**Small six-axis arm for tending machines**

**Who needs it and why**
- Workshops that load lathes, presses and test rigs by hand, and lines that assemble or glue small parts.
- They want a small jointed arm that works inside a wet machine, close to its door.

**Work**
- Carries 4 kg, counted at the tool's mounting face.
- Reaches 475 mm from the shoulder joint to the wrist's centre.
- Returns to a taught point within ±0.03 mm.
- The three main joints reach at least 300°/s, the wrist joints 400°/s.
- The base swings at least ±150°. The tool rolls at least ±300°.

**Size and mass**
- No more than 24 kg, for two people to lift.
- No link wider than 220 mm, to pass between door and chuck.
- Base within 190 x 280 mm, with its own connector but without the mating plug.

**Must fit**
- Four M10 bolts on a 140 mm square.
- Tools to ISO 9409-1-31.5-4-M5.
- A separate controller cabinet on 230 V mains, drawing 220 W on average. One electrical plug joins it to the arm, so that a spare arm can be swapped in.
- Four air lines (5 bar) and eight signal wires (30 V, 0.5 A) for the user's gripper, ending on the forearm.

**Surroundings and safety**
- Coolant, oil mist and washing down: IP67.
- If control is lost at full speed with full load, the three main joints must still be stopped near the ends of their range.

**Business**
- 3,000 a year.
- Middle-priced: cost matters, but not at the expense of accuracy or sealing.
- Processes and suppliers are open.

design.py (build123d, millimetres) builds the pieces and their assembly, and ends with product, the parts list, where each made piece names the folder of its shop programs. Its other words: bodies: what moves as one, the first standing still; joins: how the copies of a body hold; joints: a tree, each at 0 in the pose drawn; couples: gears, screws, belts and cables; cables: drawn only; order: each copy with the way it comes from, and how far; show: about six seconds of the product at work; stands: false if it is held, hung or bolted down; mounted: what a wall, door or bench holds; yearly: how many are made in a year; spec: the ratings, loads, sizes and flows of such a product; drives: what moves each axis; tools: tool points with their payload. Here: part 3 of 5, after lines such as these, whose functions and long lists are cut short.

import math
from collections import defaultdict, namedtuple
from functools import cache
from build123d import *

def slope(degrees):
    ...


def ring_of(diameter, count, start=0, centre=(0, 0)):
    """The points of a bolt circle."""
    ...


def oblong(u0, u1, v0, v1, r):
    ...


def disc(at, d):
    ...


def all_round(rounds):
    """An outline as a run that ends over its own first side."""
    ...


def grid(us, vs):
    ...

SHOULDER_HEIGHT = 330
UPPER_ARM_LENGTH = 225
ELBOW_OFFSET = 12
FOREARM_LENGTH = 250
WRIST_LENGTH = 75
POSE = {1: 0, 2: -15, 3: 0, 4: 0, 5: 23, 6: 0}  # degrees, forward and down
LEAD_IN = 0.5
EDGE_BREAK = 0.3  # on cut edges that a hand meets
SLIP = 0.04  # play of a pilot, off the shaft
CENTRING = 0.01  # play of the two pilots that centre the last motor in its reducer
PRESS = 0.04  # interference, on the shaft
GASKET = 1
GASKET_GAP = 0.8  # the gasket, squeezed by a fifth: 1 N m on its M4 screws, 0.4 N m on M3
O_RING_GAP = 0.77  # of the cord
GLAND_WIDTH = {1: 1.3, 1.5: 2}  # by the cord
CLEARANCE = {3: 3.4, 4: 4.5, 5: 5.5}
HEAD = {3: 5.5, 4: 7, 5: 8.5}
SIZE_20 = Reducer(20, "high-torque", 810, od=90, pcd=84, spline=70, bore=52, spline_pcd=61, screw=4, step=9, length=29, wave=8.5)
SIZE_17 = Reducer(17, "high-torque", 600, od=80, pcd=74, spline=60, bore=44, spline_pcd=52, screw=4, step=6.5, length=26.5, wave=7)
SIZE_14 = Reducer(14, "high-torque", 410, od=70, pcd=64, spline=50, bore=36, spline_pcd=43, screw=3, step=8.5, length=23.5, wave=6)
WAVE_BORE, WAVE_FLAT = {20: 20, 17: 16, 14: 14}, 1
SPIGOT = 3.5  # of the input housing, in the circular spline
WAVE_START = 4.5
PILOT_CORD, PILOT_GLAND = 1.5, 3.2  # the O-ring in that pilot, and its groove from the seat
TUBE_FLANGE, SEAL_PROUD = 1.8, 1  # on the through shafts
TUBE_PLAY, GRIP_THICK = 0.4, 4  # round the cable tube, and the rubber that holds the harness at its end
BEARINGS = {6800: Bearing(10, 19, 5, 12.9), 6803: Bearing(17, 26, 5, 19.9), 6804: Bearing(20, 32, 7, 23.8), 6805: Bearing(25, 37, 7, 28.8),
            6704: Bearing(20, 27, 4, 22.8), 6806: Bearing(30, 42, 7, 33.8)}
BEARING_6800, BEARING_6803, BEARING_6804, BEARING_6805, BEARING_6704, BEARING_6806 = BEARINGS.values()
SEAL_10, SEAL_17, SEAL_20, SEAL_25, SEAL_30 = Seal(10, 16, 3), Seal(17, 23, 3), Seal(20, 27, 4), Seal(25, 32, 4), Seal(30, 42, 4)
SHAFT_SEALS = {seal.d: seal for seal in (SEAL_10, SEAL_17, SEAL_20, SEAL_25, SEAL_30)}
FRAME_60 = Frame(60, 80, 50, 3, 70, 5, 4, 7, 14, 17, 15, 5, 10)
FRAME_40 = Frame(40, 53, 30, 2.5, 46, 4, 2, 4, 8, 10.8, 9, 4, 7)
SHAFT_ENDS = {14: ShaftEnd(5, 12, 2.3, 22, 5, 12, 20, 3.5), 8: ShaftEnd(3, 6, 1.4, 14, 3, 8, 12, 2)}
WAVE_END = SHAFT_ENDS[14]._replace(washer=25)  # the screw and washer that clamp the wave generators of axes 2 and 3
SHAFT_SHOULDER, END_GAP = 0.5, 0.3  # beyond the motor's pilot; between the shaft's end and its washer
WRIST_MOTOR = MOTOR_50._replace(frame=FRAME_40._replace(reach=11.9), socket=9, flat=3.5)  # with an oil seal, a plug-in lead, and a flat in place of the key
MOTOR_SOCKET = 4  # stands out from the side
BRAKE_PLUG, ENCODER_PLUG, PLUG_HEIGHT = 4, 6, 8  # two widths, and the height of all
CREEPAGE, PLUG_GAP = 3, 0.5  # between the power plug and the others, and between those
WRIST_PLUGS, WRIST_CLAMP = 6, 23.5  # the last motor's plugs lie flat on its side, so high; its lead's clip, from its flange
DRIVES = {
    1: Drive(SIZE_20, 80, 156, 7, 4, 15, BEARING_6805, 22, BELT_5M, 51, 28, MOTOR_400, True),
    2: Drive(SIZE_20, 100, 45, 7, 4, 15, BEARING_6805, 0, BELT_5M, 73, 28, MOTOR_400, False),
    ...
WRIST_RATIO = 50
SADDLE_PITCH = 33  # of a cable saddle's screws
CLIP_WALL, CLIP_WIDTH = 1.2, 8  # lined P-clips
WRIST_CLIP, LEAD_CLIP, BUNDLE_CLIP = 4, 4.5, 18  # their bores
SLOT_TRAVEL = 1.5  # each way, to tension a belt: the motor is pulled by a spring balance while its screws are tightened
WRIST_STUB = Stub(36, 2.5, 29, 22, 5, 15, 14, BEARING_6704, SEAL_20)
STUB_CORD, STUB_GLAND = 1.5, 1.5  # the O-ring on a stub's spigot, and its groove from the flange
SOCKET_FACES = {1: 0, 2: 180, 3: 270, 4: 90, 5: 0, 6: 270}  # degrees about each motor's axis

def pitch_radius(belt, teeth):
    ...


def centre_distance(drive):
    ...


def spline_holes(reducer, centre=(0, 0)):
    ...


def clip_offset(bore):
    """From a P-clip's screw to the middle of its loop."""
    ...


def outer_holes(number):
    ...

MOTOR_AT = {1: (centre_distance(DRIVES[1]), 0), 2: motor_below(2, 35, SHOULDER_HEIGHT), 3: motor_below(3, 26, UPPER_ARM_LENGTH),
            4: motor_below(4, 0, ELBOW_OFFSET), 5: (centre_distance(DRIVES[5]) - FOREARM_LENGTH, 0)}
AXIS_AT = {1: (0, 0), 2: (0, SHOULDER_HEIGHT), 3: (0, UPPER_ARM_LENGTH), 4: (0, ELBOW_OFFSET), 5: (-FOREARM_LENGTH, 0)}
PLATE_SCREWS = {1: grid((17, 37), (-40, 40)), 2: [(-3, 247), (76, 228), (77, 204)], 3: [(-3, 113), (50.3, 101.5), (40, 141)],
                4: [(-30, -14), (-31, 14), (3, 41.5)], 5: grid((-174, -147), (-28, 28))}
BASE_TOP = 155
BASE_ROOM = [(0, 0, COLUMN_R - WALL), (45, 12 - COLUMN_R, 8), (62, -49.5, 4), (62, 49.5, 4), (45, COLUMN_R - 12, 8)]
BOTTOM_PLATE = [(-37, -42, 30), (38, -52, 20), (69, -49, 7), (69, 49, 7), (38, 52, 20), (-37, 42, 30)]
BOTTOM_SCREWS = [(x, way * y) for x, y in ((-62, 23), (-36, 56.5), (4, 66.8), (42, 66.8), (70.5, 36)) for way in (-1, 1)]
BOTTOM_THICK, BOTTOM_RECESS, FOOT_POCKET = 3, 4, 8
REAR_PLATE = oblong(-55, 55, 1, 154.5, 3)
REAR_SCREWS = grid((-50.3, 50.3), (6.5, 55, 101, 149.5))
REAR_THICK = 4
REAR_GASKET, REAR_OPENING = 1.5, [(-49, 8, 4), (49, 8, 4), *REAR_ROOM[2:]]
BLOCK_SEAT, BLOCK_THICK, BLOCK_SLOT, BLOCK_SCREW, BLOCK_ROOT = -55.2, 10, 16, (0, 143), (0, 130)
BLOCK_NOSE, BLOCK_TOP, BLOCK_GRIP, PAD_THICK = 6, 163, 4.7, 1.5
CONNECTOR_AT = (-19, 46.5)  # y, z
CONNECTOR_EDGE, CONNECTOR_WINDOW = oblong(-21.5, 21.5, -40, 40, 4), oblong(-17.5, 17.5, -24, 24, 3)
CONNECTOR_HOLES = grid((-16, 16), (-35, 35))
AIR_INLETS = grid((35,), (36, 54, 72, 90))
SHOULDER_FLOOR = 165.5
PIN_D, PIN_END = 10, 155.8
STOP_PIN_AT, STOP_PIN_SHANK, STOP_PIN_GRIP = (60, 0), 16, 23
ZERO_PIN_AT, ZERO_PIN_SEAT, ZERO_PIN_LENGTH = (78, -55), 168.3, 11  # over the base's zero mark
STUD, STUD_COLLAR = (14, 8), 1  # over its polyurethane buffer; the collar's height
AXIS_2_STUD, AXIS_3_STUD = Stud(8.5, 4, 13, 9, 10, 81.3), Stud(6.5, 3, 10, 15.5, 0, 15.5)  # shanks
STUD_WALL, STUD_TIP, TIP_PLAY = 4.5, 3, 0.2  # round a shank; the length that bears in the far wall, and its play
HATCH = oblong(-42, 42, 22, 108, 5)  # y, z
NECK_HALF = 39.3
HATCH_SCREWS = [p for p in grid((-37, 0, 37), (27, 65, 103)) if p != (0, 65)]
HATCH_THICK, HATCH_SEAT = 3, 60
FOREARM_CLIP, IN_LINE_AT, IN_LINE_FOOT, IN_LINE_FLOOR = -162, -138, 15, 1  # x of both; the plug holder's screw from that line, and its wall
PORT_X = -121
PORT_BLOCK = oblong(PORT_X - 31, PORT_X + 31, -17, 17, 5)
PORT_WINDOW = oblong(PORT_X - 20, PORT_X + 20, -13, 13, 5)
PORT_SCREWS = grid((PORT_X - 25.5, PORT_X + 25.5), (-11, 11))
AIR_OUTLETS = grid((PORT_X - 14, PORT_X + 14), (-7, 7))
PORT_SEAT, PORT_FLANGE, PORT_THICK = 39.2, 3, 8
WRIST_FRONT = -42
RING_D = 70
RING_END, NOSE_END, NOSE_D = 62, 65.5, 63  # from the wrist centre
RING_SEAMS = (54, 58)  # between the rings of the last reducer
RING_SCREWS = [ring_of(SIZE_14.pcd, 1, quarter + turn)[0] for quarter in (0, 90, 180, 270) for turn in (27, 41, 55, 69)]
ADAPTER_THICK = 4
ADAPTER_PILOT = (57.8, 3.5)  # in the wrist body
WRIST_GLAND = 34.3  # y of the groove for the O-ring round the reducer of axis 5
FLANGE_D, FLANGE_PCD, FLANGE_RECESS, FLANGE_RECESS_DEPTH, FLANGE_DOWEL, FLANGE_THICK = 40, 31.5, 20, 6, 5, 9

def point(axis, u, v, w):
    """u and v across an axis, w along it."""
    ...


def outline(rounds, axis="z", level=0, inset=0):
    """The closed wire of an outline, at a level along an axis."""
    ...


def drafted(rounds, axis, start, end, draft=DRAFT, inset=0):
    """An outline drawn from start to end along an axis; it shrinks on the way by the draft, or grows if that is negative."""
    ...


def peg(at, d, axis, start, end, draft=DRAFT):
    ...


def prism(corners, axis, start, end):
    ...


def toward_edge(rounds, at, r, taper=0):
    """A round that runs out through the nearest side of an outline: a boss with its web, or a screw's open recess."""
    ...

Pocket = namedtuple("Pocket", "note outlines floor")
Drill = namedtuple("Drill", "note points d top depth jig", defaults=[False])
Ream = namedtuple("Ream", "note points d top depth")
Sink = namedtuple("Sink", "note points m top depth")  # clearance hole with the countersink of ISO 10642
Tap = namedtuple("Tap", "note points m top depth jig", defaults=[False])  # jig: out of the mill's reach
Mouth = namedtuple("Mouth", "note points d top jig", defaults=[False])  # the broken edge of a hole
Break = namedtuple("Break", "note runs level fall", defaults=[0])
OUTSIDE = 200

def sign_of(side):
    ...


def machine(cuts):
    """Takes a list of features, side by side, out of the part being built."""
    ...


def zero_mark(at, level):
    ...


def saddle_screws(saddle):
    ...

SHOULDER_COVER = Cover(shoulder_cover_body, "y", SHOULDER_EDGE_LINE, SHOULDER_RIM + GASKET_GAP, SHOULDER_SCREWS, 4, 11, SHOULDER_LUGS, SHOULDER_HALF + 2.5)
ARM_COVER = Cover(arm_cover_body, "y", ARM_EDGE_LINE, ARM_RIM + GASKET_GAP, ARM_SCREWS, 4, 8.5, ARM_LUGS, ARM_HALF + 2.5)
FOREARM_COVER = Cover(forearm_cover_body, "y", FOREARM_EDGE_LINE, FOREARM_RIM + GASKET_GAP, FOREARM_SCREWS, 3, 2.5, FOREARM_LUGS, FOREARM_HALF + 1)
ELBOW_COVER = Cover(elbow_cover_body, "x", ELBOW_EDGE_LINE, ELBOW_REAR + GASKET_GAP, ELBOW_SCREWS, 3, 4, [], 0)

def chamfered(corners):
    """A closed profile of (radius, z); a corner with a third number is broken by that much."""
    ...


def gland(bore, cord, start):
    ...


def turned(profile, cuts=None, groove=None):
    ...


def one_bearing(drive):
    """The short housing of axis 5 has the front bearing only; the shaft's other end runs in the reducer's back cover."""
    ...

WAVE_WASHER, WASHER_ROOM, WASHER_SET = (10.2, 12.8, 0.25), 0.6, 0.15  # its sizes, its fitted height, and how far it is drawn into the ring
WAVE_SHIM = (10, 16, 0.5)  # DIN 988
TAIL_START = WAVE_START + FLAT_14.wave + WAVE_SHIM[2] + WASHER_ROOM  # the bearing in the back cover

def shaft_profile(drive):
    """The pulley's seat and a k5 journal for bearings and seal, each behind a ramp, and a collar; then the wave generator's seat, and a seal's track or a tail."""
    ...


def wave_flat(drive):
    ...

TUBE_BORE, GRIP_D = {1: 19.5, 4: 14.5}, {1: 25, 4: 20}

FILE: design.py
def stud_profile(stud):
    """The core above z = 0, on its collar; below, the pressed shank. A long one tapers to a tip that slides into the far wall."""
    shank, core, tip = (stud.shank + PRESS) / 2, stud.core / 2, (stud.tip - TIP_PLAY) / 2
    end = [(tip, -stud.length, LEAD_IN), (tip, STUD_TIP + 2 - stud.length), (shank - 0.2, -stud.grip - 1), (shank, -stud.grip)] if stud.tip else [(shank, -stud.length, LEAD_IN)]
    return chamfered([(0, -stud.length), *end, (shank, 0), (STUD[0] / 2, 0), (STUD[0] / 2, STUD_COLLAR, 0.2), (core, STUD_COLLAR, 0.3), (core, STUD[1], LEAD_IN), (0, STUD[1])])


def stud_cuts(stud):
    return {"+z": [Tap("puller thread", [(0, 0)], stud.puller, STUD[1], stud.puller)]}


def make_arm_stud():
    return turned(stud_profile(AXIS_2_STUD), stud_cuts(AXIS_2_STUD))


def make_elbow_stud():
    return turned(stud_profile(AXIS_3_STUD), stud_cuts(AXIS_3_STUD))


BUFFER_STRETCH, BUFFER_LENGTH = 0.2, STUD[1] - STUD_COLLAR


def make_stud_buffer(stud):
    """A length of polyurethane tube, stretched over the stud's core."""
    return ring(stud.core - BUFFER_STRETCH, STUD[0], BUFFER_LENGTH)


STOP_PIN_LENGTH = SHOULDER_FLOOR + STOP_PIN_GRIP - PIN_END


def stop_pin_profile():
    """The shank is pressed home to the floor of its socket."""
    nose, shank, step = PIN_D / 2, (STOP_PIN_SHANK + PRESS) / 2, SHOULDER_FLOOR - PIN_END
    return chamfered([(0, 0), (nose, 0, 0.3), (nose, step, 0.8), (shank, step, 0.3), (shank, STOP_PIN_LENGTH, LEAD_IN), (0, STOP_PIN_LENGTH)])


def make_stop_pin():
    return turned(stop_pin_profile())


ZERO_PIN_GRIP = 7  # under the screw's head


def zero_pin_profile():
    hole, head = CLEARANCE[4] / 2, HEAD[4] / 2 + 0.25
    return chamfered([(hole, 0), (PIN_D / 2, 0, 0.3), (PIN_D / 2, ZERO_PIN_LENGTH, 0.3), (head, ZERO_PIN_LENGTH), (head, ZERO_PIN_GRIP), (hole, ZERO_PIN_GRIP)])


def make_zero_pin():
    return turned(zero_pin_profile())


# The wrist's end is drawn along z, from the wrist centre toward the tool.
TOOL_SCREWS = [(v, u) for u, v in RING_SCREWS]
ADAPTER_END = ADAPTER_THICK - WRIST_FRONT
ADAPTER_SPIGOT = (53, 1.5)
FLANGE_BACK = WRIST_LENGTH - FLANGE_THICK
FLANGE_PILOT = 14
FLANGE_SCREWS, FLANGE_GRIP, FLANGE_COUNTERBORE = ring_of(FLANGE_PCD, 4)[1:], 5.5, 6
TOOL_THREADS, TOOL_THREAD, TOOL_DOWEL = ring_of(FLANGE_PCD, 4, 45), 5, ring_of(FLANGE_PCD, 1)
DOWEL_LENGTH, DOWEL_PROUD = 8, 3  # keys the flange to the reducer, under the 6 mm that the tool's dowel takes
DOWEL_HEAD, DOWEL_LAND = 4.97, 1.2  # it is a diamond pin: the pilot centres the flange, and the pin's two lands only clock it
WRIST_MOTOR_SCREWS = ring_of(FRAME_40.pcd, FRAME_40.holes, SOCKET_FACES[6] + 45)


def adapter_profile():
    """A pilot round the motor goes into the wrist body. The bore for the motor's pilot and the spigot in the reducer are turned in one chucking;
    a recess at the bore's mouth takes the motor's O-ring."""
    spigot, end, bore = (ADAPTER_SPIGOT[0] - CENTRING) / 2, ADAPTER_END + ADAPTER_SPIGOT[1], FRAME_40.pilot / 2 - 0.01 + CENTRING / 2
    pilot, room, back = (ADAPTER_PILOT[0] - SLIP) / 2, FRAME_40.corner / 2 + 0.5, -WRIST_FRONT - ADAPTER_PILOT[1]
    recess, floor = FRAME_40.pilot / 2 + GLAND_WIDTH[1], O_RING_GAP - WRIST_FRONT
    return chamfered([(bore, floor, 0.2), (recess, floor), (recess, -WRIST_FRONT), (room, -WRIST_FRONT), (room, back, 0.3), (pilot, back, 0.4), (pilot, -WRIST_FRONT),
                      (RING_D / 2, -WRIST_FRONT, 0.2), (RING_D / 2, ADAPTER_END), (spigot, ADAPTER_END),
                      (spigot, end, 0.3), (bore, end, 0.3)])


ADAPTER_CUTS = {"-z": [Drill("ring screws", TOOL_SCREWS, CLEARANCE[3], -WRIST_FRONT, ADAPTER_THICK + 0.3),
                       Tap("motor screws", WRIST_MOTOR_SCREWS, FRAME_40.screw, -WRIST_FRONT, ADAPTER_THICK + 3)]}
ADAPTER_GLAND = gland(ADAPTER_PILOT[0], 1, -WRIST_FRONT - 2.3)


def make_motor_flange():
    return turned(adapter_profile(), ADAPTER_CUTS, ADAPTER_GLAND)


def flange_profile():
    """ISO 9409-1-31.5-4-M5: a 40 h8 spigot and a 20 H7 recess."""
    outside, floor = (FLANGE_D - 0.02) / 2, WRIST_LENGTH - FLANGE_RECESS_DEPTH
    return chamfered([(FLANGE_PILOT / 2, FLANGE_BACK, 0.3), (outside, FLANGE_BACK, 0.3), (outside, WRIST_LENGTH, LEAD_IN),
                      (FLANGE_RECESS / 2, WRIST_LENGTH, LEAD_IN), (FLANGE_RECESS / 2, floor), (FLANGE_PILOT / 2, floor, EDGE_BREAK)])


FLANGE_CUTS = {"+z": [Drill("screw holes", FLANGE_SCREWS, CLEARANCE[3], WRIST_LENGTH, FLANGE_THICK + 0.3),
                      Pocket("counterbores", [disc(p, FLANGE_COUNTERBORE) for p in FLANGE_SCREWS], FLANGE_BACK + FLANGE_GRIP),
                      Tap("tool threads", TOOL_THREADS, TOOL_THREAD, WRIST_LENGTH, FLANGE_THICK + 2),
                      Ream("dowel hole", TOOL_DOWEL, FLANGE_DOWEL, WRIST_LENGTH, FLANGE_THICK + 1.5),
                      Mouth("counterbores", FLANGE_SCREWS, FLANGE_COUNTERBORE, WRIST_LENGTH), Mouth("tool threads", TOOL_THREADS, TOOL_THREAD, WRIST_LENGTH),
                      Mouth("dowel hole", TOOL_DOWEL, FLANGE_DOWEL, WRIST_LENGTH)],
               "+x": [zero_mark((0, FLANGE_BACK + 3), FLANGE_D / 2)]}


def make_tool_flange():
    return turned(flange_profile(), FLANGE_CUTS)


# ================================================================ flat pieces
def hull(points):
    """The corners of the convex polygon round some points, anticlockwise."""
    def side(ordered):
        kept = []
        for p in ordered:
            while len(kept) > 1 and (kept[-1][0] - kept[-2][0]) * (p[1] - kept[-2][1]) - (kept[-1][1] - kept[-2][1]) * (p[0] - kept[-2][0]) < 1e-6:
                kept.pop()
            kept.append(p)
        return kept[:-1]
    return side(sorted(points)) + side(sorted(points, reverse=True))


def flat_face(edge, windows):
    with BuildSketch() as blank:
        add(Face(outline(edge)))
        for rounds in windows:
            add(Face(outline(rounds)), mode=Mode.SUBTRACT)
    return blank.sketch


# edge and windows are cut by the laser; cuts are drilled afterwards
Plate = namedtuple("Plate", "edge windows thick cuts")


def make_plate(plate):
    with BuildPart() as piece:
        extrude(flat_face(plate.edge, plate.windows), amount=plate.thick, dir=(0, 0, 1))
        machine(plate.cuts)
    return piece.part


def about_axis(number, at):
    """A point of a link, as it lies in a drive's own frame."""
    return (at[0] - AXIS_AT[number][0]) * (-1 if number == 4 else 1), at[1] - AXIS_AT[number][1]


def belt_heading(number):
    u, v = about_axis(number, MOTOR_AT[number])
    return math.degrees(math.atan2(v, u))


def motor_screws(number, count):
    start = SOCKET_FACES[number] + (45 if DRIVES[number].through else -45)
    return ring_of(DRIVES[number].motor.frame.pcd, count, start, about_axis(number, MOTOR_AT[number]))


BRACKET_SCREWS = grid((18.5,), (-14, 14))


def motor_plate(number):
    """The motor's plate, slotted along the belt."""
    frame = DRIVES[number].motor.frame
    slots = [ring_of(2 * SLOT_TRAVEL, 2, belt_heading(number), about_axis(number, p)) for p in PLATE_SCREWS[number]]
    edge = [(*p, 5.2 if frame is FRAME_60 else 4) for p in hull([*motor_screws(number, 4), *(p for ends in slots for p in ends)])]
    windows = [[(*p, CLEARANCE[frame.screw - 1] / 2) for p in ends] for ends in slots] + [disc(about_axis(number, MOTOR_AT[number]), frame.pilot + 0.2)]
    taps = [Tap("motor screws", motor_screws(number, frame.holes), frame.screw, frame.plate, frame.plate + 2)]
    if number == 1:
        taps.append(Tap("cable bracket screws", BRACKET_SCREWS, 3, frame.plate, frame.plate + 1.5))
    if number == 4:
        windows.append([(*p, 9) for p in ring_of(2 * SLOT_TRAVEL, 2, belt_heading(number))])
    return Plate(edge, windows, frame.plate, {"+z": taps})


def make_motor_plate(number):
    return make_plate(motor_plate(number))


CONNECTOR_SCREWS = [(CONNECTOR_AT[0] + u, CONNECTOR_AT[1] + v) for u, v in CONNECTOR_HOLES]
REAR_WINDOW = [(CONNECTOR_AT[0] + u, CONNECTOR_AT[1] + v, r) for u, v, r in CONNECTOR_WINDOW]
FLOOR_PLATE = Plate(BOTTOM_PLATE, [], BOTTOM_THICK, {"-z": [Sink("screw holes", BOTTOM_SCREWS, 3, 0, BOTTOM_THICK + 0.3)]})
CONNECTOR_PLATE = Plate(REAR_PLATE, [REAR_WINDOW, *(disc(p, CLEARANCE[4]) for p in REAR_SCREWS)], REAR_THICK,
                        {"+z": [Tap("connector screws", CONNECTOR_SCREWS, 4, REAR_THICK, REAR_THICK + 1.5), Tap("air inlets", AIR_INLETS, 10, REAR_THICK, REAR_THICK + 2)]})
HATCH_PLATE = Plate(HATCH, [], HATCH_THICK, {"+z": [Sink("screw holes", HATCH_SCREWS, 3, HATCH_THICK, HATCH_THICK + 0.3)]})

# The encoders' battery and its board, in the shoulder
PACK_AT, PACK_SIZE, TIE_LEVELS = (26.5, 215), (29, 50.5, 14.5), (202, 228)
TIE_WIDTH, TIE_THICK = 2.5, 1
BOARD_AT, BOARD_SIZE, BOARD_THICK, BOARD_HOLES = (58.5, 214), (28, 30), 1.6, grid((-9.5, 9.5), (-10,))
BOARD_SOCKETS = grid((-5, 5), (10,))
STANDOFF_D, STANDOFF_LENGTH = 4.2, 6
STANDOFFS = [(BOARD_AT[0] + u, BOARD_AT[1] + v) for u, v in BOARD_HOLES]
TIE_SLOTS = grid([PACK_AT[0] + way * (PACK_SIZE[0] + TIE_THICK) / 2 for way in (-1, 1)], TIE_LEVELS)
BATTERY_PLATE = Plate([(*p, 5.5) for p in hull([*PLATE_SCREWS[2], (9, 193), (68, 193), (55, 243)])],
                      [*(disc(p, CLEARANCE[4]) for p in PLATE_SCREWS[2]), *([(u, v - 1.5, 1), (u, v + 1.5, 1)] for u, v in TIE_SLOTS)], 1.5,
                      {"+z": [Drill("standoffs", STANDOFFS, STANDOFF_D, 1.5, 1.8)]})


def block_outline():
    """y, z: a round root with straight sides, and the nose; 0.15 of play on each side."""
    half, nose, shoulder = BLOCK_SLOT / 2 - 0.15, BLOCK_NOSE / 2, BASE_TOP - 1.5
    side = [(half - 1, shoulder - 1, 1), (nose + 1.5, shoulder + 1.5, -1.5), (nose - 0.5, BLOCK_TOP - 0.5, 0.5)]
    return [(*BLOCK_ROOT, half), *side, *((-y, z, r) for y, z, r in side[::-1])]


STOP_BLOCK = Plate(block_outline(), [], BLOCK_THICK, {"+z": [Drill("screw hole", [BLOCK_SCREW], CLEARANCE[5], BLOCK_THICK, BLOCK_THICK + 0.3),
                                                             Pocket("counterbore", [disc(BLOCK_SCREW, HEAD[5] + 0.7)], BLOCK_GRIP)]})
PAD_SIDE = [(BLOCK_NOSE / 2, BLOCK_TOP), (BLOCK_NOSE / 2, BASE_TOP + 0.3), (BLOCK_NOSE / 2 + PAD_THICK, BASE_TOP + 0.3), (BLOCK_NOSE / 2 + PAD_THICK, BLOCK_TOP + PAD_THICK)]
PAD_SECTION = PAD_SIDE + [(-y, z) for y, z in PAD_SIDE[::-1]]


def make_stop_block():
    return make_plate(STOP_BLOCK)


def make_stop_pad():
    """A length of polyurethane channel, glued over the block's nose."""
    with BuildPart() as pad:
        with BuildSketch():
            Polygon(*PAD_SECTION, align=None)
        extrude(amount=BLOCK_THICK, dir=(0, 0, 1))
    return pad.part


def make_bottom_plate():
    return make_plate(FLOOR_PLATE)


def make_rear_plate():
    return make_plate(CONNECTOR_PLATE)


def make_hatch():
    return make_plate(HATCH_PLATE)


def make_battery_plate():
    return make_plate(BATTERY_PLATE)


def make_battery_board():
    with BuildPart() as board:
        with BuildSketch():
            Rectangle(*BOARD_SIZE)
            with Locations(*BOARD_HOLES):
                Circle(1.6, mode=Mode.SUBTRACT)
        extrude(amount=BOARD_THICK)
    return board.part


def inset_of(rounds, inset):
    return [(u, v, r - inset) for u, v, r in rounds]


Gasket = namedtuple("Gasket", "edge opening screws m thick slit", defaults=[(), 0, GASKET, 0])
GASKETS = {
    **{name: Gasket(inset_of(cover.edge, 0.1), inset_of(cover.edge, 3.3), cover.screws, cover.m)
       for name, cover in (("Shoulder", SHOULDER_COVER), ("Arm", ARM_COVER), ("Forearm", FOREARM_COVER), ("Elbow", ELBOW_COVER))},
    "Bottom": Gasket(inset_of(BASE_ROOM, -3.3), BASE_ROOM, BOTTOM_SCREWS, 3),
    "Rear": Gasket(REAR_PLATE, REAR_OPENING, REAR_SCREWS, 4, REAR_GASKET),
    "Hatch": Gasket(HATCH, oblong(-NECK_HALF + 0.6, NECK_HALF - 0.6, 25.5, 104.5, 2), HATCH_SCREWS, 3),
    "Port": Gasket(PORT_BLOCK, inset_of(PORT_WINDOW, -0.6), PORT_SCREWS, 3),
    "Connector": Gasket(CONNECTOR_EDGE, CONNECTOR_WINDOW, CONNECTOR_HOLES, 4),
}
TUBE_D, CABLE_D, THICK_CABLE_D, CABLE_PITCH, LEAD_D, EARTH_D = 4, 4.5, 5, 4.6, 1.6, 3  # air tubes and signal cable; small motors; 400 W motors
ROW = math.sqrt(3) / 2
# Each cable keeps its cell in the harness, in pitches: across the bundle, and through it.
CELLS = {2: (1.55, 0), 3: (1, ROW), 4: (1, -ROW), 5: (0.5, 0), 6: (0, ROW), "signal": (0, -ROW), "battery": (0.5, 1.33)}
AIR_CELLS = [(-0.5, 0), (-1, ROW), (-1, -ROW), (-1.5, 0)]


def cable_grip(number):
    """A slit rubber ring, put round the threaded harness and squeezed by its cup, so that the plugs beyond it take no twist."""
    if number == 1:
        cells = [(CELLS[4], CABLE_D), (CELLS[2], THICK_CABLE_D), (CELLS[3], CABLE_D), *((AIR_CELLS[k], TUBE_D) for k in (1, 3, 2))]
    else:
        cells = [(p, TUBE_D) for p in ring_of(2, 6)]
    return Gasket(disc((0, 0), GRIP_D[number] + 0.8), [(CABLE_PITCH * u, CABLE_PITCH * v, size / 2) for (u, v), size in cells], thick=GRIP_THICK, slit=2)


def gasket_face(gasket):
    """Each screw has a tab to the edge; the narrow bottom gasket has ears."""
    edge = Face(outline(gasket.edge))
    with BuildSketch() as ring:
        add(flat_face(gasket.edge, [gasket.opening]))
        for p in gasket.screws:
            r = CLEARANCE[gasket.m] / 2 + 2
            add(Face(outline(disc(p, 2 * r))) if gasket is GASKETS["Bottom"] else Face(outline(toward_edge(gasket.edge, p, r))) & edge)
            add(Face(outline(disc(p, CLEARANCE[gasket.m]))), mode=Mode.SUBTRACT)
        if gasket.slit:
            Rectangle(gasket.slit, OUTSIDE, align=(Align.CENTER, Align.MAX), mode=Mode.SUBTRACT)
    return ring.sketch


def die_cut(gasket):
    with BuildPart() as piece:
        extrude(gasket_face(gasket), amount=gasket.thick, dir=(0, 0, 1))
    return piece.part


def make_gasket(name):
    return die_cut(GASKETS[name])


def make_cable_grip(number):
    return die_cut(cable_grip(number))


# ================================================================ bent pieces
# line: the middle of the sheet, as (x, z); the inside radius is one thickness
Strip = namedtuple("Strip", "line thick width")
SADDLE_HEIGHT, SADDLE_HALF, LINER_WALL, LINER_LENGTH = 15, 10.8, 1.5, 12  # the liner squeezes three rows of cables by 0.5
SADDLE_SIDE = [(SADDLE_HALF + 0.5, SADDLE_HEIGHT + 0.5), (SADDLE_HALF + 0.5, 0.5), (SADDLE_PITCH / 2 + 4.5, 0.5)]
SADDLE = Strip([(-x, z) for x, z in SADDLE_SIDE[::-1]] + SADDLE_SIDE, 1, 9)
BRACKET_FACE, BRACKET_SADDLE = 9, (-13, -86)  # the saddle's bed from the axis; its y, and its z from the motor plate
BRACKET = Strip([(24, -1.5), (BRACKET_FACE + 1.5, -1.5), (BRACKET_FACE + 1.5, BRACKET_SADDLE[1] - SADDLE_SIDE[-1][0])], 3, 40)
SADDLE_CUTS = {"+z": [Drill("screw holes", saddle_screws((0, 0)), CLEARANCE[3], SADDLE.thick, SADDLE.thick + 0.3)]}
BRACKET_CUTS = {"+z": [Drill("screw holes", BRACKET_SCREWS, CLEARANCE[3], 0, BRACKET.thick + 0.3)],
                "-x": [Tap("saddle screws", [p[::-1] for p in saddle_screws(BRACKET_SADDLE[::-1])], 3, BRACKET_FACE, BRACKET.thick + 1)]}


def bent(strip, cuts):
    with BuildPart() as piece:
        with BuildSketch(Plane.XZ):
            with BuildLine():
                FilletPolyline(*strip.line, radius=1.5 * strip.thick)
            trace(line_width=strip.thick)
        extrude(amount=strip.width / 2, both=True)
        machine(cuts)
    return piece.part


def make_cable_saddle():
    return bent(SADDLE, SADDLE_CUTS)


def make_cable_bracket():
    return bent(BRACKET, BRACKET_CUTS)


# ================================================================ port block
PORT_UNDER = PORT_SEAT + GASKET_GAP
PORT_TOP = PORT_UNDER + PORT_FLANGE
# The air outlets are M5 ports of ISO 16030, 4 deep from each side; the plugs in them only seal.
PORT_CUTS = {"+z": [Sink("screw holes", PORT_SCREWS, 3, PORT_TOP, PORT_FLANGE + 0.3), Tap("air outlets", AIR_OUTLETS, 5, PORT_TOP, PORT_THICK + 2),
                    Tap("signal socket", [(PORT_X, 0)], 12, PORT_TOP, PORT_THICK + 2), Break("top edge", [all_round(PORT_BLOCK)], PORT_TOP)]}


def make_port_block():
    with BuildPart() as block:
        add(drafted(PORT_BLOCK, "z", PORT_UNDER, PORT_TOP, 0))
        chamfer(block.edges().group_by(Axis.Z)[-1], EDGE_BREAK)
        add(drafted(PORT_WINDOW, "z", PORT_TOP - PORT_THICK, PORT_UNDER, 0))
        machine(PORT_CUTS)
    return block.part


# ================================================================ bought parts
DOWN, UP = (Align.CENTER, Align.CENTER, Align.MAX), (Align.CENTER, Align.CENTER, Align.MIN)
KEY = {3: 2.5, 4: 3, 5: 4}


def make_screw(standard, m, length):
    """A socket screw: cap head (ISO4762), button head (ISO7380) or countersunk (ISO10642)."""
    r = m / 2
    head = {"ISO4762": [(r, 0), (HEAD[m] / 2, 0), (HEAD[m] / 2, m, m / 10)],
            "ISO7380": [(r, 0), (0.95 * m, 0), (0.95 * m, 0.08 * m), (0.86 * m, 0.22 * m), (0.66 * m, 0.42 * m), (0.39 * m, 0.55 * m)],
            "ISO10642": [(r, -0.62 * m), (1.12 * m, 0)]}[standard]
    top, key = head[-1][1], KEY[m] if standard == "ISO4762" else KEY[m] - 0.5
    with BuildPart() as screw:
        add(turned(chamfered([(0, -length), (r, -length, 0.12 * m), *head, (0, top)])))
        with BuildSketch(Plane.XY.offset(top)):
            RegularPolygon(key / 2, 6, major_radius=False)
        extrude(amount=-0.55 * m if standard == "ISO4762" else -0.4 * m, mode=Mode.SUBTRACT)
    return screw.part


def ring(inside, outside, length):
    return turned([(inside / 2, 0), (outside / 2, 0), (outside / 2, length), (inside / 2, length)])


WASHERS = {"Washer M3": (3.2, 7, 0.5), "Washer M4": (4.3, 9, 0.8), "Toothed washer M4": (4.3, 8, 0.5), "Bonded seal M4": (4.5, 7, 1), "Wave generator shim": WAVE_SHIM}


def make_washer(name):
    return ring(*WASHERS[name])


def make_end_washer(end):
    """Countersunk for ISO 10642."""
    hole, head = CLEARANCE[end.screw] / 2, 1.12 * end.screw
    return turned(chamfered([(hole, 0), (end.washer / 2, 0), (end.washer / 2, end.thick, 0.3), (head, end.thick), (hole, end.thick - head + hole)]))

def make_dowel():
    """A round shank, and a head that is relieved toward +x and -x."""
    shank, head, step = FLANGE_DOWEL / 2, DOWEL_HEAD / 2, DOWEL_LENGTH - DOWEL_PROUD
    tip = math.sqrt(head ** 2 - (DOWEL_LAND / 2) ** 2) + DOWEL_LAND / 2 / slope(30)
    with BuildPart() as pin:
        add(turned(chamfered([(0, 0), (shank, 0, 0.4), (shank, step), (head, step), (head, DOWEL_LENGTH, 0.4), (0, DOWEL_LENGTH)])))
        with BuildSketch(Plane.XY.offset(step)):
            Circle(FLANGE_DOWEL)
            Polygon((0, -tip), (tip * slope(30), 0), (0, tip), (-tip * slope(30), 0), align=None, mode=Mode.SUBTRACT)
        extrude(amount=DOWEL_PROUD, mode=Mode.SUBTRACT)
    return pin.part


def make_standoff():
    """Self-clinching; its head lies in the sheet and is not drawn"""
    return ring(3, STANDOFF_D, STANDOFF_LENGTH)


def ball_track(radius, bearing):
    """The row of balls, which keeps the two rings in line"""
    return [(radius, bearing.width / 2 - 1), (radius + 1, bearing.width / 2), (radius, bearing.width / 2 + 1)]


def make_inner_ring(bearing):
    inside, outside = bearing.d / 2, bearing.ring / 2
    return turned([(inside, 0), (outside, 0), *ball_track(outside, bearing), (outside, bearing.width), (inside, bearing.width)])


def make_outer_ring(bearing):
    inside, outside = bearing.ring / 2 + 0.04, bearing.od / 2
    return turned(chamfered([(inside, 0), (outside, 0, 0.3), (outside, bearing.width, 0.3), (inside, bearing.width), *ball_track(inside, bearing)[::-1]]))


def make_lip_seal(seal):
    """Its back is at z = 0; the lip is drawn a tenth into its shaft, and the rubber casing a tenth into its bore."""
    r, room = seal.d / 2, (seal.od - seal.d) / 2 + 0.1
    section = [(0.25, 0), (0.93, 0), (1, 0.1), (1, 1), (0.72, 1), (0.72, 0.3), (0.42, 0.3), (0.42, 0.9), (0.2, 0.9), (-0.1 / room, 0.7), (0.22, 0.3)]
    return turned([(r + a * room, b * seal.width) for a, b in section])


FACE_RING, BACK_RING = (-3, 1), (2, 1.5)  # O-rings: bore over the circular spline's diameter, and cord
O_RINGS = {"Arm stub O-ring": (29.5, STUB_CORD), "Wrist stub O-ring": (19.5, STUB_CORD), "Motor flange O-ring": (56, 1), "Reducer 6 O-ring": (55, 1),
           "Motor pilot O-ring": (FRAME_40.pilot, 1), "Grease O-ring": (35, 1.5)}
for unit in (SIZE_20, SIZE_17, SIZE_14):
    O_RINGS |= {f"{side} O-ring {unit.size}": (unit.spline + over, cord) for side, (over, cord) in (("Face", FACE_RING), ("Back", BACK_RING))}
    O_RINGS |= {f"Pilot O-ring {unit.size}": (unit.od - 0.5, PILOT_CORD), f"Spigot O-ring {unit.size}": (unit.bore - 1.7, 1)}


def make_o_ring(name):
    bore, cord = O_RINGS[name]
    with BuildPart() as o_ring:
        Torus((bore + cord) / 2, cord / 2)
    return o_ring.part


# ---------------------------------------------------------------- strain wave reducers; their teeth and rollers are not drawn
THREAD_DEPTH = 8


def cup_radius(reducer):
    return reducer.bore / 2 - 1.6


def race(radius, middle):
    """The vee of a crossed roller bearing."""
    return [(radius, middle - 2), (radius + 1.5, middle), (radius, middle + 2)]


def face_groove(o_ring, level, way, gap=0):
    bore, cord = O_RINGS[o_ring]
    inside, outside, floor = bore / 2 - 0.1, bore / 2 + 1.25 * cord, level + way * (O_RING_GAP * cord - gap)
    return [(inside, level), (inside, floor), (outside, floor), (outside, level)]


def make_circular_spline(reducer):
    outside, inside, end = reducer.spline / 2, cup_radius(reducer) + 0.1, reducer.length - 1.5
    with BuildPart() as spline:
        add(turned(chamfered([(reducer.bore / 2, 0, LEAD_IN), *face_groove(f"Face O-ring {reducer.size}", 0, 1), (outside, 0, 0.15), *race(outside, (reducer.step + end) / 2),
                              (outside, end), (inside, end), (inside, SPIGOT + 0.3), (reducer.bore / 2, SPIGOT + 0.3)])))
        with Locations(*spline_holes(reducer)):
            Cylinder(reducer.screw / 2, THREAD_DEPTH, align=UP, mode=Mode.SUBTRACT)
    return spline.part


def make_flexspline(number):
    """The thin cup with its hat's brim, on the outer ring of the crossed roller bearing."""
    reducer = DRIVES[number].reducer
    cup, inside, back = cup_radius(reducer), reducer.spline / 2 + 0.04, reducer.length
    rear = [*face_groove(f"Back O-ring {reducer.size}", back, -1)[::-1], (cup - 0.5, back)]
    with BuildPart() as flexspline:
        add(turned(chamfered([(cup - 0.5, WAVE_START), (cup, WAVE_START), (cup, back - 0.8), (inside, back - 0.8), *race(inside, (reducer.step + back - 1.5) / 2)[::-1],
                              (inside, reducer.step), (reducer.od / 2 - 0.01, reducer.step), (reducer.od / 2 - 0.01, back, 0.7), *rear])))
        with Locations(*outer_holes(number)):
            Hole(CLEARANCE[3] / 2)
    return flexspline.part


def oval_cam(reducer, ratio, start, opening):
    """The half axes differ by two modules: the flexspline has twice as many teeth as the ratio, and is bent out and in by one module."""
    radius, module = cup_radius(reducer) - 0.6, cup_radius(reducer) / ratio
    with BuildPart() as cam:
        with BuildSketch(Plane.XY.offset(start)):
            Ellipse(radius, radius - 2 * module)
            add(opening, mode=Mode.SUBTRACT)
        extrude(amount=reducer.wave)
    return cam.part


def flatted(bore, flat):
    return Face(outline(disc((0, 0), bore))) & Face(outline(oblong(-bore, flat, -bore, bore, 1)))


def make_wave_generator(number):
    """Cam and flexible bearing as one; in a hollow unit, with the input shaft that the cam is ground on."""
    drive, size = DRIVES[number], DRIVES[number].reducer.size
    opening = Face(outline(disc((0, 0), drive.bearing.d))) if drive.through else flatted(WAVE_BORE[size], wave_flat(drive) + 0.03)
    with BuildPart() as generator:
        add(oval_cam(drive.reducer, drive.ratio, WAVE_START, opening))
        if drive.through:
            add(turned(shaft_profile(drive)))
    return generator.part


def make_wave_washer():
    """Three waves, from z = 0 up."""
    inside, outside, thick = WAVE_WASHER
    rise = (WASHER_ROOM + WASHER_SET - thick) / 2
    rims = [Edge.make_spline([Vector(*p, rise * (1 + math.cos(k * math.pi / 4))) for k, p in enumerate(ring_of(d, 24))], periodic=True, parameters=list(range(25))) for d in (inside, outside)]
    with BuildPart() as washer:
        add(Solid.extrude(Face.make_surface_from_curves(*rims), (0, 0, thick)))
    return washer.part


WRIST_CUP, WRIST_WAVE = cup_radius(SIZE_14), ADAPTER_END + 2.2
WRIST_HUB = WRIST_WAVE + SIZE_14.wave + 1
SPIGOT_GAP = 0.3  # over the motor flange's spigot; an O-ring there keeps the grease from the motor's screws


def make_wrist_reducer_housing():
    inside, spigot = FLANGE_D / 2 + 0.04, ADAPTER_END + ADAPTER_SPIGOT[1] + SPIGOT_GAP
    seams = [(RING_D / 2 - deep, level + along) for level in RING_SEAMS for deep, along in ((0, -0.3), (0.3, 0), (0, 0.3))]
    with BuildPart() as housing:
        add(turned(chamfered([(ADAPTER_SPIGOT[0] / 2, ADAPTER_END), *face_groove("Reducer 6 O-ring", ADAPTER_END, 1), (RING_D / 2, ADAPTER_END), *seams,
                              (RING_D / 2, RING_END, 0.4), (NOSE_D / 2, RING_END), (NOSE_D / 2, NOSE_END, 0.8),
                              (inside, NOSE_END), *race(inside, (WRIST_HUB + NOSE_END) / 2)[::-1], (inside, WRIST_HUB - 0.3), (WRIST_CUP + 0.1, WRIST_HUB - 0.3),
                              (WRIST_CUP + 0.1, spigot), *face_groove("Grease O-ring", spigot, 1, SPIGOT_GAP), (ADAPTER_SPIGOT[0] / 2, spigot)])))
        with Locations(*[(*p, RING_END) for p in TOOL_SCREWS]):
            Cylinder(HEAD[3] / 2 + 0.35, NOSE_END - RING_END, align=UP, mode=Mode.SUBTRACT)
            Hole(CLEARANCE[3] / 2)
        machine({"+z": [zero_mark((inside + 2.5, 0), NOSE_END)]})
    return housing.part


def make_wrist_reducer_output():
    r, pilot, end = FLANGE_D / 2, (FLANGE_PILOT - 0.02) / 2, SHAFT_ENDS[FRAME_40.shaft]
    room = [(0, WRIST_HUB + end.thick), (end.washer / 2 + 1, WRIST_HUB + end.thick), (end.washer / 2 + 1, WRIST_HUB)]
    with BuildPart() as output:
        add(turned(chamfered([(WRIST_CUP - 0.5, WRIST_WAVE), (WRIST_CUP, WRIST_WAVE), (WRIST_CUP, WRIST_HUB), (r, WRIST_HUB), *race(r, (WRIST_HUB + NOSE_END) / 2),
                              (r, FLANGE_BACK), (pilot, FLANGE_BACK), (pilot, FLANGE_BACK + 2.5, 0.3), (0, FLANGE_BACK + 2.5), *room, (WRIST_CUP - 0.5, WRIST_HUB)])))
        with Locations(*[(*p, FLANGE_BACK) for p in FLANGE_SCREWS]):
            Cylinder(1.5, 6, align=DOWN, mode=Mode.SUBTRACT)
        with Locations((FLANGE_PCD / 2, 0, FLANGE_BACK)):
            Cylinder((FLANGE_DOWEL - 0.01) / 2, DOWEL_LENGTH - DOWEL_PROUD, align=DOWN, mode=Mode.SUBTRACT)
    return output.part


def make_wrist_wave_generator():
    """Its H7 bore slides onto the motor's shaft, so that no pressing force passes the motor's bearings and encoder.
    An end screw clamps its hub against the shaft's shoulder, and the flat drives it."""
    bore, shoulder = FRAME_40.shaft, FRAME_40.proud + SHAFT_SHOULDER - WRIST_FRONT
    with BuildPart() as generator:
        add(oval_cam(SIZE_14, WRIST_RATIO, WRIST_WAVE, flatted(bore, WRIST_MOTOR.flat + 0.01)))
        add(turned(chamfered([(bore / 2, shoulder, 0.2), (bore / 2 + 3, shoulder, 0.3), (bore / 2 + 3, WRIST_WAVE), (bore / 2, WRIST_WAVE)])))
    return generator.part


# ---------------------------------------------------------------- servo motors: flange at z = 0, shaft up, socket toward +x
def rotor_profile(motor, play):
    frame, back = motor.frame, -0.8 * motor.length - play
    shaft, journal, rotor, shoulder = frame.shaft / 2 - 0.01 + play, frame.shaft / 2 + 1 + play, frame.side / 4 + play, frame.proud + SHAFT_SHOULDER
    return [(0, back), (shaft, back), (shaft, -0.5 * motor.length - play), (rotor, -0.5 * motor.length - play), (rotor, play - 12),
            (journal, play - 12), (journal, shoulder, 0.2), (shaft, shoulder), (shaft, frame.reach, LEAD_IN), (0, frame.reach)]


def plug_row(frame):
    """The power, brake and encoder plugs side by side: the middle of each from the row's middle, and its width."""
    half = (frame.plug + CREEPAGE + BRAKE_PLUG + PLUG_GAP + ENCODER_PLUG) / 2
    return [(frame.plug / 2 - half, frame.plug), (frame.plug + CREEPAGE + BRAKE_PLUG / 2 - half, BRAKE_PLUG), (half - ENCODER_PLUG / 2, ENCODER_PLUG)]


MOTOR_CLIP, MOTOR_CLIP_THREAD = (-clip_offset(WRIST_CLIP), -WRIST_CLAMP), 4.5  # y, z of the screw on the last motor's side


def make_motor_housing(motor):
    """With its three plugs mated. Those of the last motor lie flat and point to the rear, so that its lead runs along its side to a clip."""
    frame = motor.frame
    relief = HEAD[frame.screw] / 2 + 0.4
    with BuildPart() as housing:
        with BuildSketch():
            Rectangle(frame.side, frame.side)
            Circle(frame.corner / 2, mode=Mode.INTERSECT)
        extrude(amount=-motor.length)
        Cylinder(frame.pilot / 2 - 0.01, frame.proud, align=UP)
        with BuildSketch(Plane.XY.offset(-frame.ear)):
            with Locations(*ring_of(frame.pcd + 2 * math.hypot(10 - relief, 10 - relief), 4, 45)):
                RectangleRounded(20, 20, relief)
        extrude(amount=-motor.length, mode=Mode.SUBTRACT)
        with Locations(*ring_of(frame.pcd, frame.holes, 45)):
            Hole(CLEARANCE[frame.screw] / 2)
        for middle, width in plug_row(frame):
            with Locations((frame.side / 2, middle, -motor.socket) if motor.flat else (frame.side / 2, 0, -motor.socket - middle)):
                Box(*((2 * WRIST_PLUGS, width, PLUG_HEIGHT) if motor.flat else (2 * MOTOR_SOCKET, max(width, PLUG_HEIGHT), width)))
        if motor.flat:
            add(peg((0, 0), SEAL_10.od, "z", frame.proud - SEAL_10.width, frame.proud, 0), mode=Mode.SUBTRACT)
            add(peg(MOTOR_CLIP, 3, "x", frame.side / 2 - MOTOR_CLIP_THREAD, frame.side / 2, 0), mode=Mode.SUBTRACT)
        add(turned(chamfered(rotor_profile(motor, 0.04))), mode=Mode.SUBTRACT)
    return housing.part


def end_thread(frame):
    """The tapped hole in a shaft's end: its size, and from where to where it runs."""
    end = SHAFT_ENDS[frame.shaft]
    return end.screw, frame.reach, frame.reach - end.screw_length + 1


def make_motor_shaft(motor):
    """With its key."""
    frame, end = motor.frame, SHAFT_ENDS[motor.frame.shaft]
    with BuildPart() as shaft:
        add(turned(chamfered(rotor_profile(motor, 0))))
        if motor.flat:
            with Locations((motor.flat + 5, 0, frame.proud + 1)):
                Box(10, 20, frame.reach, align=UP, mode=Mode.SUBTRACT)
        else:
            with BuildSketch(Plane.YZ):
                with Locations((0, frame.reach - 0.7 - end.length / 2)):
                    SlotOverall(end.length, end.key - 0.02, rotation=90)
            extrude(amount=frame.shaft / 2 + end.rise - 0.2)
        m, top, bottom = end_thread(frame)
        add(peg((0, 0), m, "z", bottom, top, 0), mode=Mode.SUBTRACT)
    return shaft.part


def make_belt(number):
    """Round its two pulleys: the driven one at the origin and the motor's on +x. A tooth lies on -x."""
    drive, belt = DRIVES[number], DRIVES[number].belt
    big, small, span = pitch_radius(belt, belt.driven), pitch_radius(belt, drive.pinion), centre_distance(drive)
    lean = math.asin((big - small) / span)
    wrap, run, length = big * (math.pi / 2 + lean), span * math.cos(lean), drive.teeth * belt.pitch

    def along(s, out):
        if not 0 <= s <= length / 2:
            x, y = along(-s if s < 0 else length - s, out)
            return x, -y
        if s < wrap:
            return -(big + out) * math.cos(s / big), (big + out) * math.sin(s / big)
        if s < wrap + run:
            return (big + out) * math.sin(lean) + (s - wrap) * math.cos(lean), (big + out) * math.cos(lean) - (s - wrap) * math.sin(lean)
        return span + (small + out) * math.cos((length / 2 - s) / small), (small + out) * math.sin((length / 2 - s) / small)

    half = [(0.95, 0), (0.8, 0.6), (0.35, 0.88)]
    tooth = [(-a, b) for a, b in half] + half[::-1]
    inside = [along(k * belt.pitch + a * belt.groove, -belt.land - b * belt.depth) for k in range(drive.teeth) for a, b in tooth]
    with BuildPart() as band:
        extrude(Face(outline([(0, 0, big + belt.back), (span, 0, small + belt.back)]), [Wire.make_polygon(inside)]), amount=belt.width / 2, dir=(0, 0, 1), both=True)
    return band.part


# ---------------------------------------------------------------- connectors, fittings and the battery
CONNECTOR_FLANGE, CONNECTOR_HEIGHT, CONNECTOR_HALF, CONNECTOR_TAIL = 5, 20, 26, 9
LEVER_PIVOT = 12
INSERT = inset_of(CONNECTOR_WINDOW, 0.5)


def make_connector_housing():
    with BuildPart() as housing:
        add(drafted(CONNECTOR_EDGE, "z", 0, CONNECTOR_FLANGE, 0))
        add(drafted(oblong(-21.5, 21.5, -CONNECTOR_HALF, CONNECTOR_HALF, 5), "z", 0, CONNECTOR_HEIGHT, 0))
        add(drafted(INSERT, "z", -1, CONNECTOR_HEIGHT + 1, 0), mode=Mode.SUBTRACT)
        add([peg((0, LEVER_PIVOT), 6, "y", way * (CONNECTOR_HALF - 1), way * (CONNECTOR_HALF + 5), 0) for way in (1, -1)])
        with Locations(*CONNECTOR_HOLES):
            Hole(CLEARANCE[4] / 2)
    return housing.part


def make_connector_insert():
    with BuildPart() as insert:
        add(drafted(INSERT, "z", -CONNECTOR_TAIL, CONNECTOR_HEIGHT - 10, 0))
        with Locations((0, 0, CONNECTOR_HEIGHT - 10)), GridLocations(4, 5, 7, 8):
            Box(1.2, 1.2, 7, align=UP)
    return insert.part


# The harness ends in two plugs on the back of the insert: its edge across the insert, from and to, and its length
BASE_PLUGS, BASE_PLUG_AT, BASE_PLUG_DEPTH = {"power": (-9, -1, 26), "signal": (-16.5, -11.5, 38)}, -3, 10


def make_base_plug(kind):
    start, end, length = BASE_PLUGS[kind]
    with BuildPart() as plug:
        add(drafted(oblong(start, end, BASE_PLUG_AT - length / 2, BASE_PLUG_AT + length / 2, 0.8), "z", -CONNECTOR_TAIL - BASE_PLUG_DEPTH, -CONNECTOR_TAIL, 0))
    return plug.part


def make_connector_lever():
    side = [(0, LEVER_PIVOT, 6), (-3, 22, 4), (-30, 27, 3.5), (-35, 25, 3.5), (-20, 14, -6)]
    with BuildPart() as lever:
        add(drafted(side, "y", -CONNECTOR_HALF - 3.5, CONNECTOR_HALF + 3.5, 0))
        add(drafted(oblong(-33, 20, -CONNECTOR_HALF - 0.3, CONNECTOR_HALF + 0.3, 5), "z", 0, 40, 0), mode=Mode.SUBTRACT)
        add(drafted([(-36, 27, 1.5), (-42, 31.5, 1.5)], "y", -16, 16, 0))
        add(peg((0, LEVER_PIVOT), 6.1, "y", -40, 40, 0), mode=Mode.SUBTRACT)
    return lever.part


def fitting(profile, hexagon=None):
    with BuildPart() as body:
        add(turned(chamfered(profile)))
        if hexagon:
            with BuildSketch():
                RegularPolygon(hexagon / 2, 6, major_radius=False)
                Circle(4, mode=Mode.SUBTRACT)
            extrude(amount=4)
    return body.part


UNION_TAIL, FITTING_LENGTH, SOCKET_TAIL = 13, 15, 10
CLIP_TAB, PLUG_LENGTH, SIGNAL_PLUG = 1.6, 28, 9


def make_air_union():
    return fitting([(2.1, -UNION_TAIL), (4.2, -UNION_TAIL, 0.4), (4.2, -5), (5, -5, 0.5), (5, 0), (4.8, 0), (4.8, 11, 0.5), (3, 11), (3, 12), (4, 12), (4, 13), (2.1, 13)], 12)


def make_air_fitting():
    return fitting([(1.25, -3.5), (2.5, -3.5, 0.4), (2.5, 0), (4, 0), (4, FITTING_LENGTH - 2, 0.4), (3, FITTING_LENGTH - 2), (3, FITTING_LENGTH - 1), (3.8, FITTING_LENGTH - 1),
                    (3.8, FITTING_LENGTH), (2.1, FITTING_LENGTH), (2.1, 2), (1.25, 2)])


def make_port_plug():
    """A blanking plug whose round head holds its sealing ring."""
    with BuildPart() as plug:
        add(turned(chamfered([(0, -3.5), (2.5, -3.5, 0.4), (2.5, 0), (4, 0), (4, 3, 0.6), (0, 3)])))
        with BuildSketch(Plane.XY.offset(3)):
            RegularPolygon(KEY[3] / 2, 6, major_radius=False)
        extrude(amount=-2, mode=Mode.SUBTRACT)
    return plug.part


def make_signal_plug():
    """The harness's plug, on the back of the socket."""
    with BuildPart() as plug:
        with Locations((0, 0, -SOCKET_TAIL)):
            Box(ENCODER_PLUG, PLUG_HEIGHT, SIGNAL_PLUG, align=DOWN)
    return plug.part


def make_signal_socket():
    """With its ribbed sealing cap screwed on."""
    with BuildPart() as socket:
        add(fitting([(0, -SOCKET_TAIL), (4, -SOCKET_TAIL), (4, -PORT_THICK), (6, -PORT_THICK, 0.5), (6, 0), (6.8, 0), (6.8, 4), (6, 4), (6, 5), (7, 5, 0.3), (7, 13, 0.6), (0, 13)], 14))
        with Locations((0, 0, 6)), PolarLocations(7.3, 12):
            Cylinder(0.9, 8, align=UP, mode=Mode.SUBTRACT)
    return socket.part


def make_cable_bush():
    """Four legs with barbs, which spring out at the far end of the wrist's stub."""
    bore, stem, end = WRIST_STUB.bore / 2 - 1, WRIST_STUB.bore / 2 - 0.05, WRIST_STUB.thick + WRIST_STUB.length
    with BuildPart() as bush:
        add(turned(chamfered([(bore, -1, 0.8), (stem + 2.5, -1, 0.3), (stem + 2.5, 0), (stem, 0), (stem, end - 0.4), (stem + 0.5, end - 0.4),
                              (stem + 0.5, end - 0.1), (stem - 0.3, end + 1.2), (bore, end + 1.2, 0.2)])))
        with Locations((0, 0, end - 9)), PolarLocations(stem, 4, 45):
            Box(4, 1.5, 12, align=UP, mode=Mode.SUBTRACT)
    return bush.part


def make_cable_clip(bore):
    """A lined P-clip. Its screw is on z, and its loop lies toward +x and runs along y."""
    loop, r = (clip_offset(bore), bore / 2 + CLIP_WALL), bore / 2 + CLIP_WALL
    with BuildPart() as clip:
        add(peg(loop, 2 * r, "y", -CLIP_WIDTH / 2, CLIP_WIDTH / 2, 0))
        add(drafted(oblong(-CLIP_WIDTH / 2, loop[0] - 0.5, -CLIP_WIDTH / 2, CLIP_WIDTH / 2, 1.5), "z", 0, CLIP_TAB, 0))
        add(peg(loop, bore, "y", -CLIP_WIDTH, CLIP_WIDTH, 0), mode=Mode.SUBTRACT)
        Hole(CLEARANCE[3] / 2)
    return clip.part


def make_saddle_liner():
    """A slit sleeve round the harness, as its saddle squeezes it."""
    section = oblong(-SADDLE_HALF - 0.1, SADDLE_HALF + 0.1, -0.1, SADDLE_HEIGHT + 0.1, 4)
    with BuildPart() as liner:
        add(drafted(section, "y", -LINER_LENGTH / 2, LINER_LENGTH / 2, 0))
        add(drafted(section, "y", -LINER_LENGTH, LINER_LENGTH, 0, LINER_WALL + 0.1), mode=Mode.SUBTRACT)
    return liner.part


def make_in_line_plug():
    """A holder with a screw foot, and the three pairs of plugs that meet in it. Its screw is on z, and the plugs lie toward +x and run along y."""
    row, height = plug_row(FRAME_40), PLUG_HEIGHT + 2 * IN_LINE_FLOOR
    half = row[-1][0] + row[-1][1] / 2 + IN_LINE_FLOOR
    with BuildPart() as holder:
        add(drafted(oblong(-3.5, IN_LINE_FOOT, -CLIP_WIDTH / 2, CLIP_WIDTH / 2, 1.5), "z", 0, CLIP_TAB, 0))
        with Locations((IN_LINE_FOOT, 0, height / 2)):
            Box(2 * half, PLUG_LENGTH / 2, height)
            for middle, width in row:
                with Locations((middle, 0)):
                    Box(width, PLUG_LENGTH, PLUG_HEIGHT)
        Hole(CLEARANCE[3] / 2)
    return holder.part


def make_battery_pack():
    with BuildPart() as pack:
        add(drafted([(way * (PACK_SIZE[0] - PACK_SIZE[2]) / 2, PACK_SIZE[2] / 2, PACK_SIZE[2] / 2) for way in (-1, 1)], "y", -PACK_SIZE[1] / 2, PACK_SIZE[1] / 2, 0))
    return pack.part


def make_cable_tie():
    """Round the pack and through its plate."""
    half, height, r = PACK_SIZE[0] / 2, PACK_SIZE[2], PACK_SIZE[2] / 2
    loop = [(0.1 - half, 0.1 - BATTERY_PLATE.thick, 0.1), (half - 0.1, 0.1 - BATTERY_PLATE.thick, 0.1), (half - r, r, r), (r - half, r, r)]
    with BuildPart() as tie:
        add(drafted(loop, "y", -TIE_WIDTH / 2, TIE_WIDTH / 2, 0, -TIE_THICK))
        add(drafted(loop, "y", -TIE_WIDTH, TIE_WIDTH, 0), mode=Mode.SUBTRACT)
        with Locations((0, 0, height)):
            Box(5, 4.7, 3.6, align=UP)
    return tie.part


TERMINAL_THICK, TERMINAL_END = 0.8, 18


def make_ring_terminal():
    with BuildPart() as terminal:
        add(ring(4.3, 8.5, TERMINAL_THICK))
        add(prism([(3, -1.7), (9, -1.7), (9, 1.7), (3, 1.7)], "z", 0, TERMINAL_THICK))
        add(peg((0, 2.4), 4.8, "x", 7.8, TERMINAL_END, 0))
    return terminal.part


# ================================================================ where each copy goes, and in what order
LINK = {"base": Location(), "shoulder": Location()}
LINK["upper arm"] = Pos(0, 0, SHOULDER_HEIGHT) * Rot(0, -POSE[2], 0)
LINK["elbow"] = LINK["upper arm"] * Pos(0, 0, UPPER_ARM_LENGTH)
LINK["forearm"] = LINK["elbow"] * Pos(0, 0, ELBOW_OFFSET)
LINK["wrist"] = LINK["forearm"] * Pos(-FOREARM_LENGTH, 0, 0) * Rot(0, -POSE[5], 0)
CHAIN = [*LINK, "flange"]  # axis n joins CHAIN[n - 1] and CHAIN[n]
TOOL = LINK["wrist"] * Rot(0, -90, 0)
FLIP = Rot(180, 0, 0)
PLACES, BODIES, JOINS, COUPLES = defaultdict(list), defaultdict(list), [], []


def facing(link, side, at=(0, 0), level=0):
    """A frame on a link whose z looks toward a side. An outline keeps its u and v when that side is +x, -y or +z."""
    way = point(side[1], 0, 0, sign_of(side))
    return LINK[link] * Plane(point(side[1], *at, level), point(side[1], -1 if side == "-x" else 1, 0, 0), way).location


def world(frame, x=0, y=0, z=0):
    return [round(c, 3) for c in (frame * Pos(x, y, z)).position]


def heading(frame, x=0, y=0, z=1):
    return [round(c, 6) for c in ((frame * Pos(x, y, z)).position - frame.position).normalized()]


def fit(piece, body, *places):
    """Notes copies of a piece on a body, and gives their names."""
    names = [f"{piece}-{len(PLACES[piece]) + k + 1}" for k in range(len(places))]
    PLACES[piece] += places
    BODIES[body] += names
    return names


def join(one, other, how="press"):
    JOINS.extend([name, other[0], how] for name in one)


def put(copies, frame, travel):
    """A step of the assembly: the copies come along the frame's z, from above it or, with a negative travel, from below."""
    return {"put": copies, "from": heading(frame, z=travel), "travel": abs(travel)}


def benched(name, first, steps):
    return {"group": name, "steps": [{"put": first}, *steps]}


def screwed(size, body, frame, points, level=0):
    """Screws whose heads bear at a level of a frame and look along its z."""
    return put(fit(size, body, *[frame * Pos(*p, level) for p in points]), frame, int(size.split("x")[-1]) + 1)


def screwed_on(size, link, side, points, level):
    frames = [facing(link, side, p, level) for p in points]
    return put(fit(size, link, *frames), frames[0], int(size.split("x")[-1]) + 1)


def mirrored(points):
    """The same points, seen in a frame that is flipped."""
    return [(u, -v) for u, v in points]


def drive_frame(number):
    """z runs from the reducer's face into the moving link."""
    return facing(CHAIN[number - 1], {1: "+z", 4: "-x"}.get(number, "-y"), AXIS_AT[number], DRIVES[number].face)


def bearing(size, frame, outer_body, inner_body, seat):
    name = next(number for number in BEARINGS if BEARINGS[number] is size)
    outer, inner = fit(f"Bearing {name} outer ring", outer_body, frame), fit(f"Bearing {name} inner ring", inner_body, frame)
    join(outer, seat)
    return outer, inner


def reducer_steps(number, casting):
    """The reducer is bolted into the link that it moves; a through shaft's tube and seal, or the wrist's back cover, go in first."""
    drive, fixed, moving, frame = DRIVES[number], CHAIN[number - 1], CHAIN[number], drive_frame(number)
    reducer, size, steps = drive.reducer, drive.reducer.size, []
    turned_with_link, groove = frame * Rot(0, 0, POSE[number]), reducer.length - PILOT_GLAND
    if drive.through:
        tube = fit(f"Cable tube {number}", moving, frame)
        seal = fit(f"Shaft seal {drive.bearing.d}", moving, frame * Pos(0, 0, reducer.length + SHAFT_SEALS[drive.bearing.d].width - SEAL_PROUD) * FLIP)
        join(tube + seal, casting)
        steps += [put(tube, frame, -40), put(seal, frame, -70)]
    if one_bearing(drive):
        cover, groove = fit("Reducer back cover", moving, turned_with_link), drive.face - WRIST_GLAND
        outer, inner = bearing(BEARING_6800, frame * Pos(0, 0, TAIL_START), moving, f"input {number}", cover)
        steps += [benched("back cover", cover, [put(outer + inner, frame, -10)]), put(["@back cover"], frame, -30)]
    unit = fit(f"Circular spline {number}", fixed, frame) + fit(f"Flexspline {number}", moving, turned_with_link)
    return [*steps, put(fit(f"Pilot O-ring {size}", moving, frame * Pos(0, 0, groove + GLAND_WIDTH[PILOT_CORD] / 2)), frame, -70),
            put(fit(f"Back O-ring {size}", moving, frame * Pos(0, 0, reducer.length - O_RING_GAP * BACK_RING[1] / 2)), frame, -70), put(unit, frame, -70),
            screwed("Sealing screw M3x20" if size == 14 else "Sealing screw M3x25", moving, turned_with_link * FLIP, outer_holes(number), -reducer.step),
            put(fit(f"Face O-ring {size}", fixed, frame * Pos(0, 0, O_RING_GAP * FACE_RING[1] / 2)), frame, -40)]


def wave_steps(drive, body, frame):
    """What holds a wave generator on its solid shaft against the gear's thrust: an end screw, or on axis 5 the wave washer."""
    face = frame * Pos(0, 0, WAVE_START + drive.reducer.wave)
    if one_bearing(drive):
        return [put(fit("Wave generator shim", body, face), frame, 30), put(fit("Wave washer", body, face * Pos(0, 0, WAVE_SHIM[2])), frame, 30)]
    return [put(fit("Wave generator washer", body, face), frame, 10),
            screwed(f"Countersunk screw M{WAVE_END.screw}x{WAVE_END.screw_length}", body, face, [(0, 0)], WAVE_END.thick)]
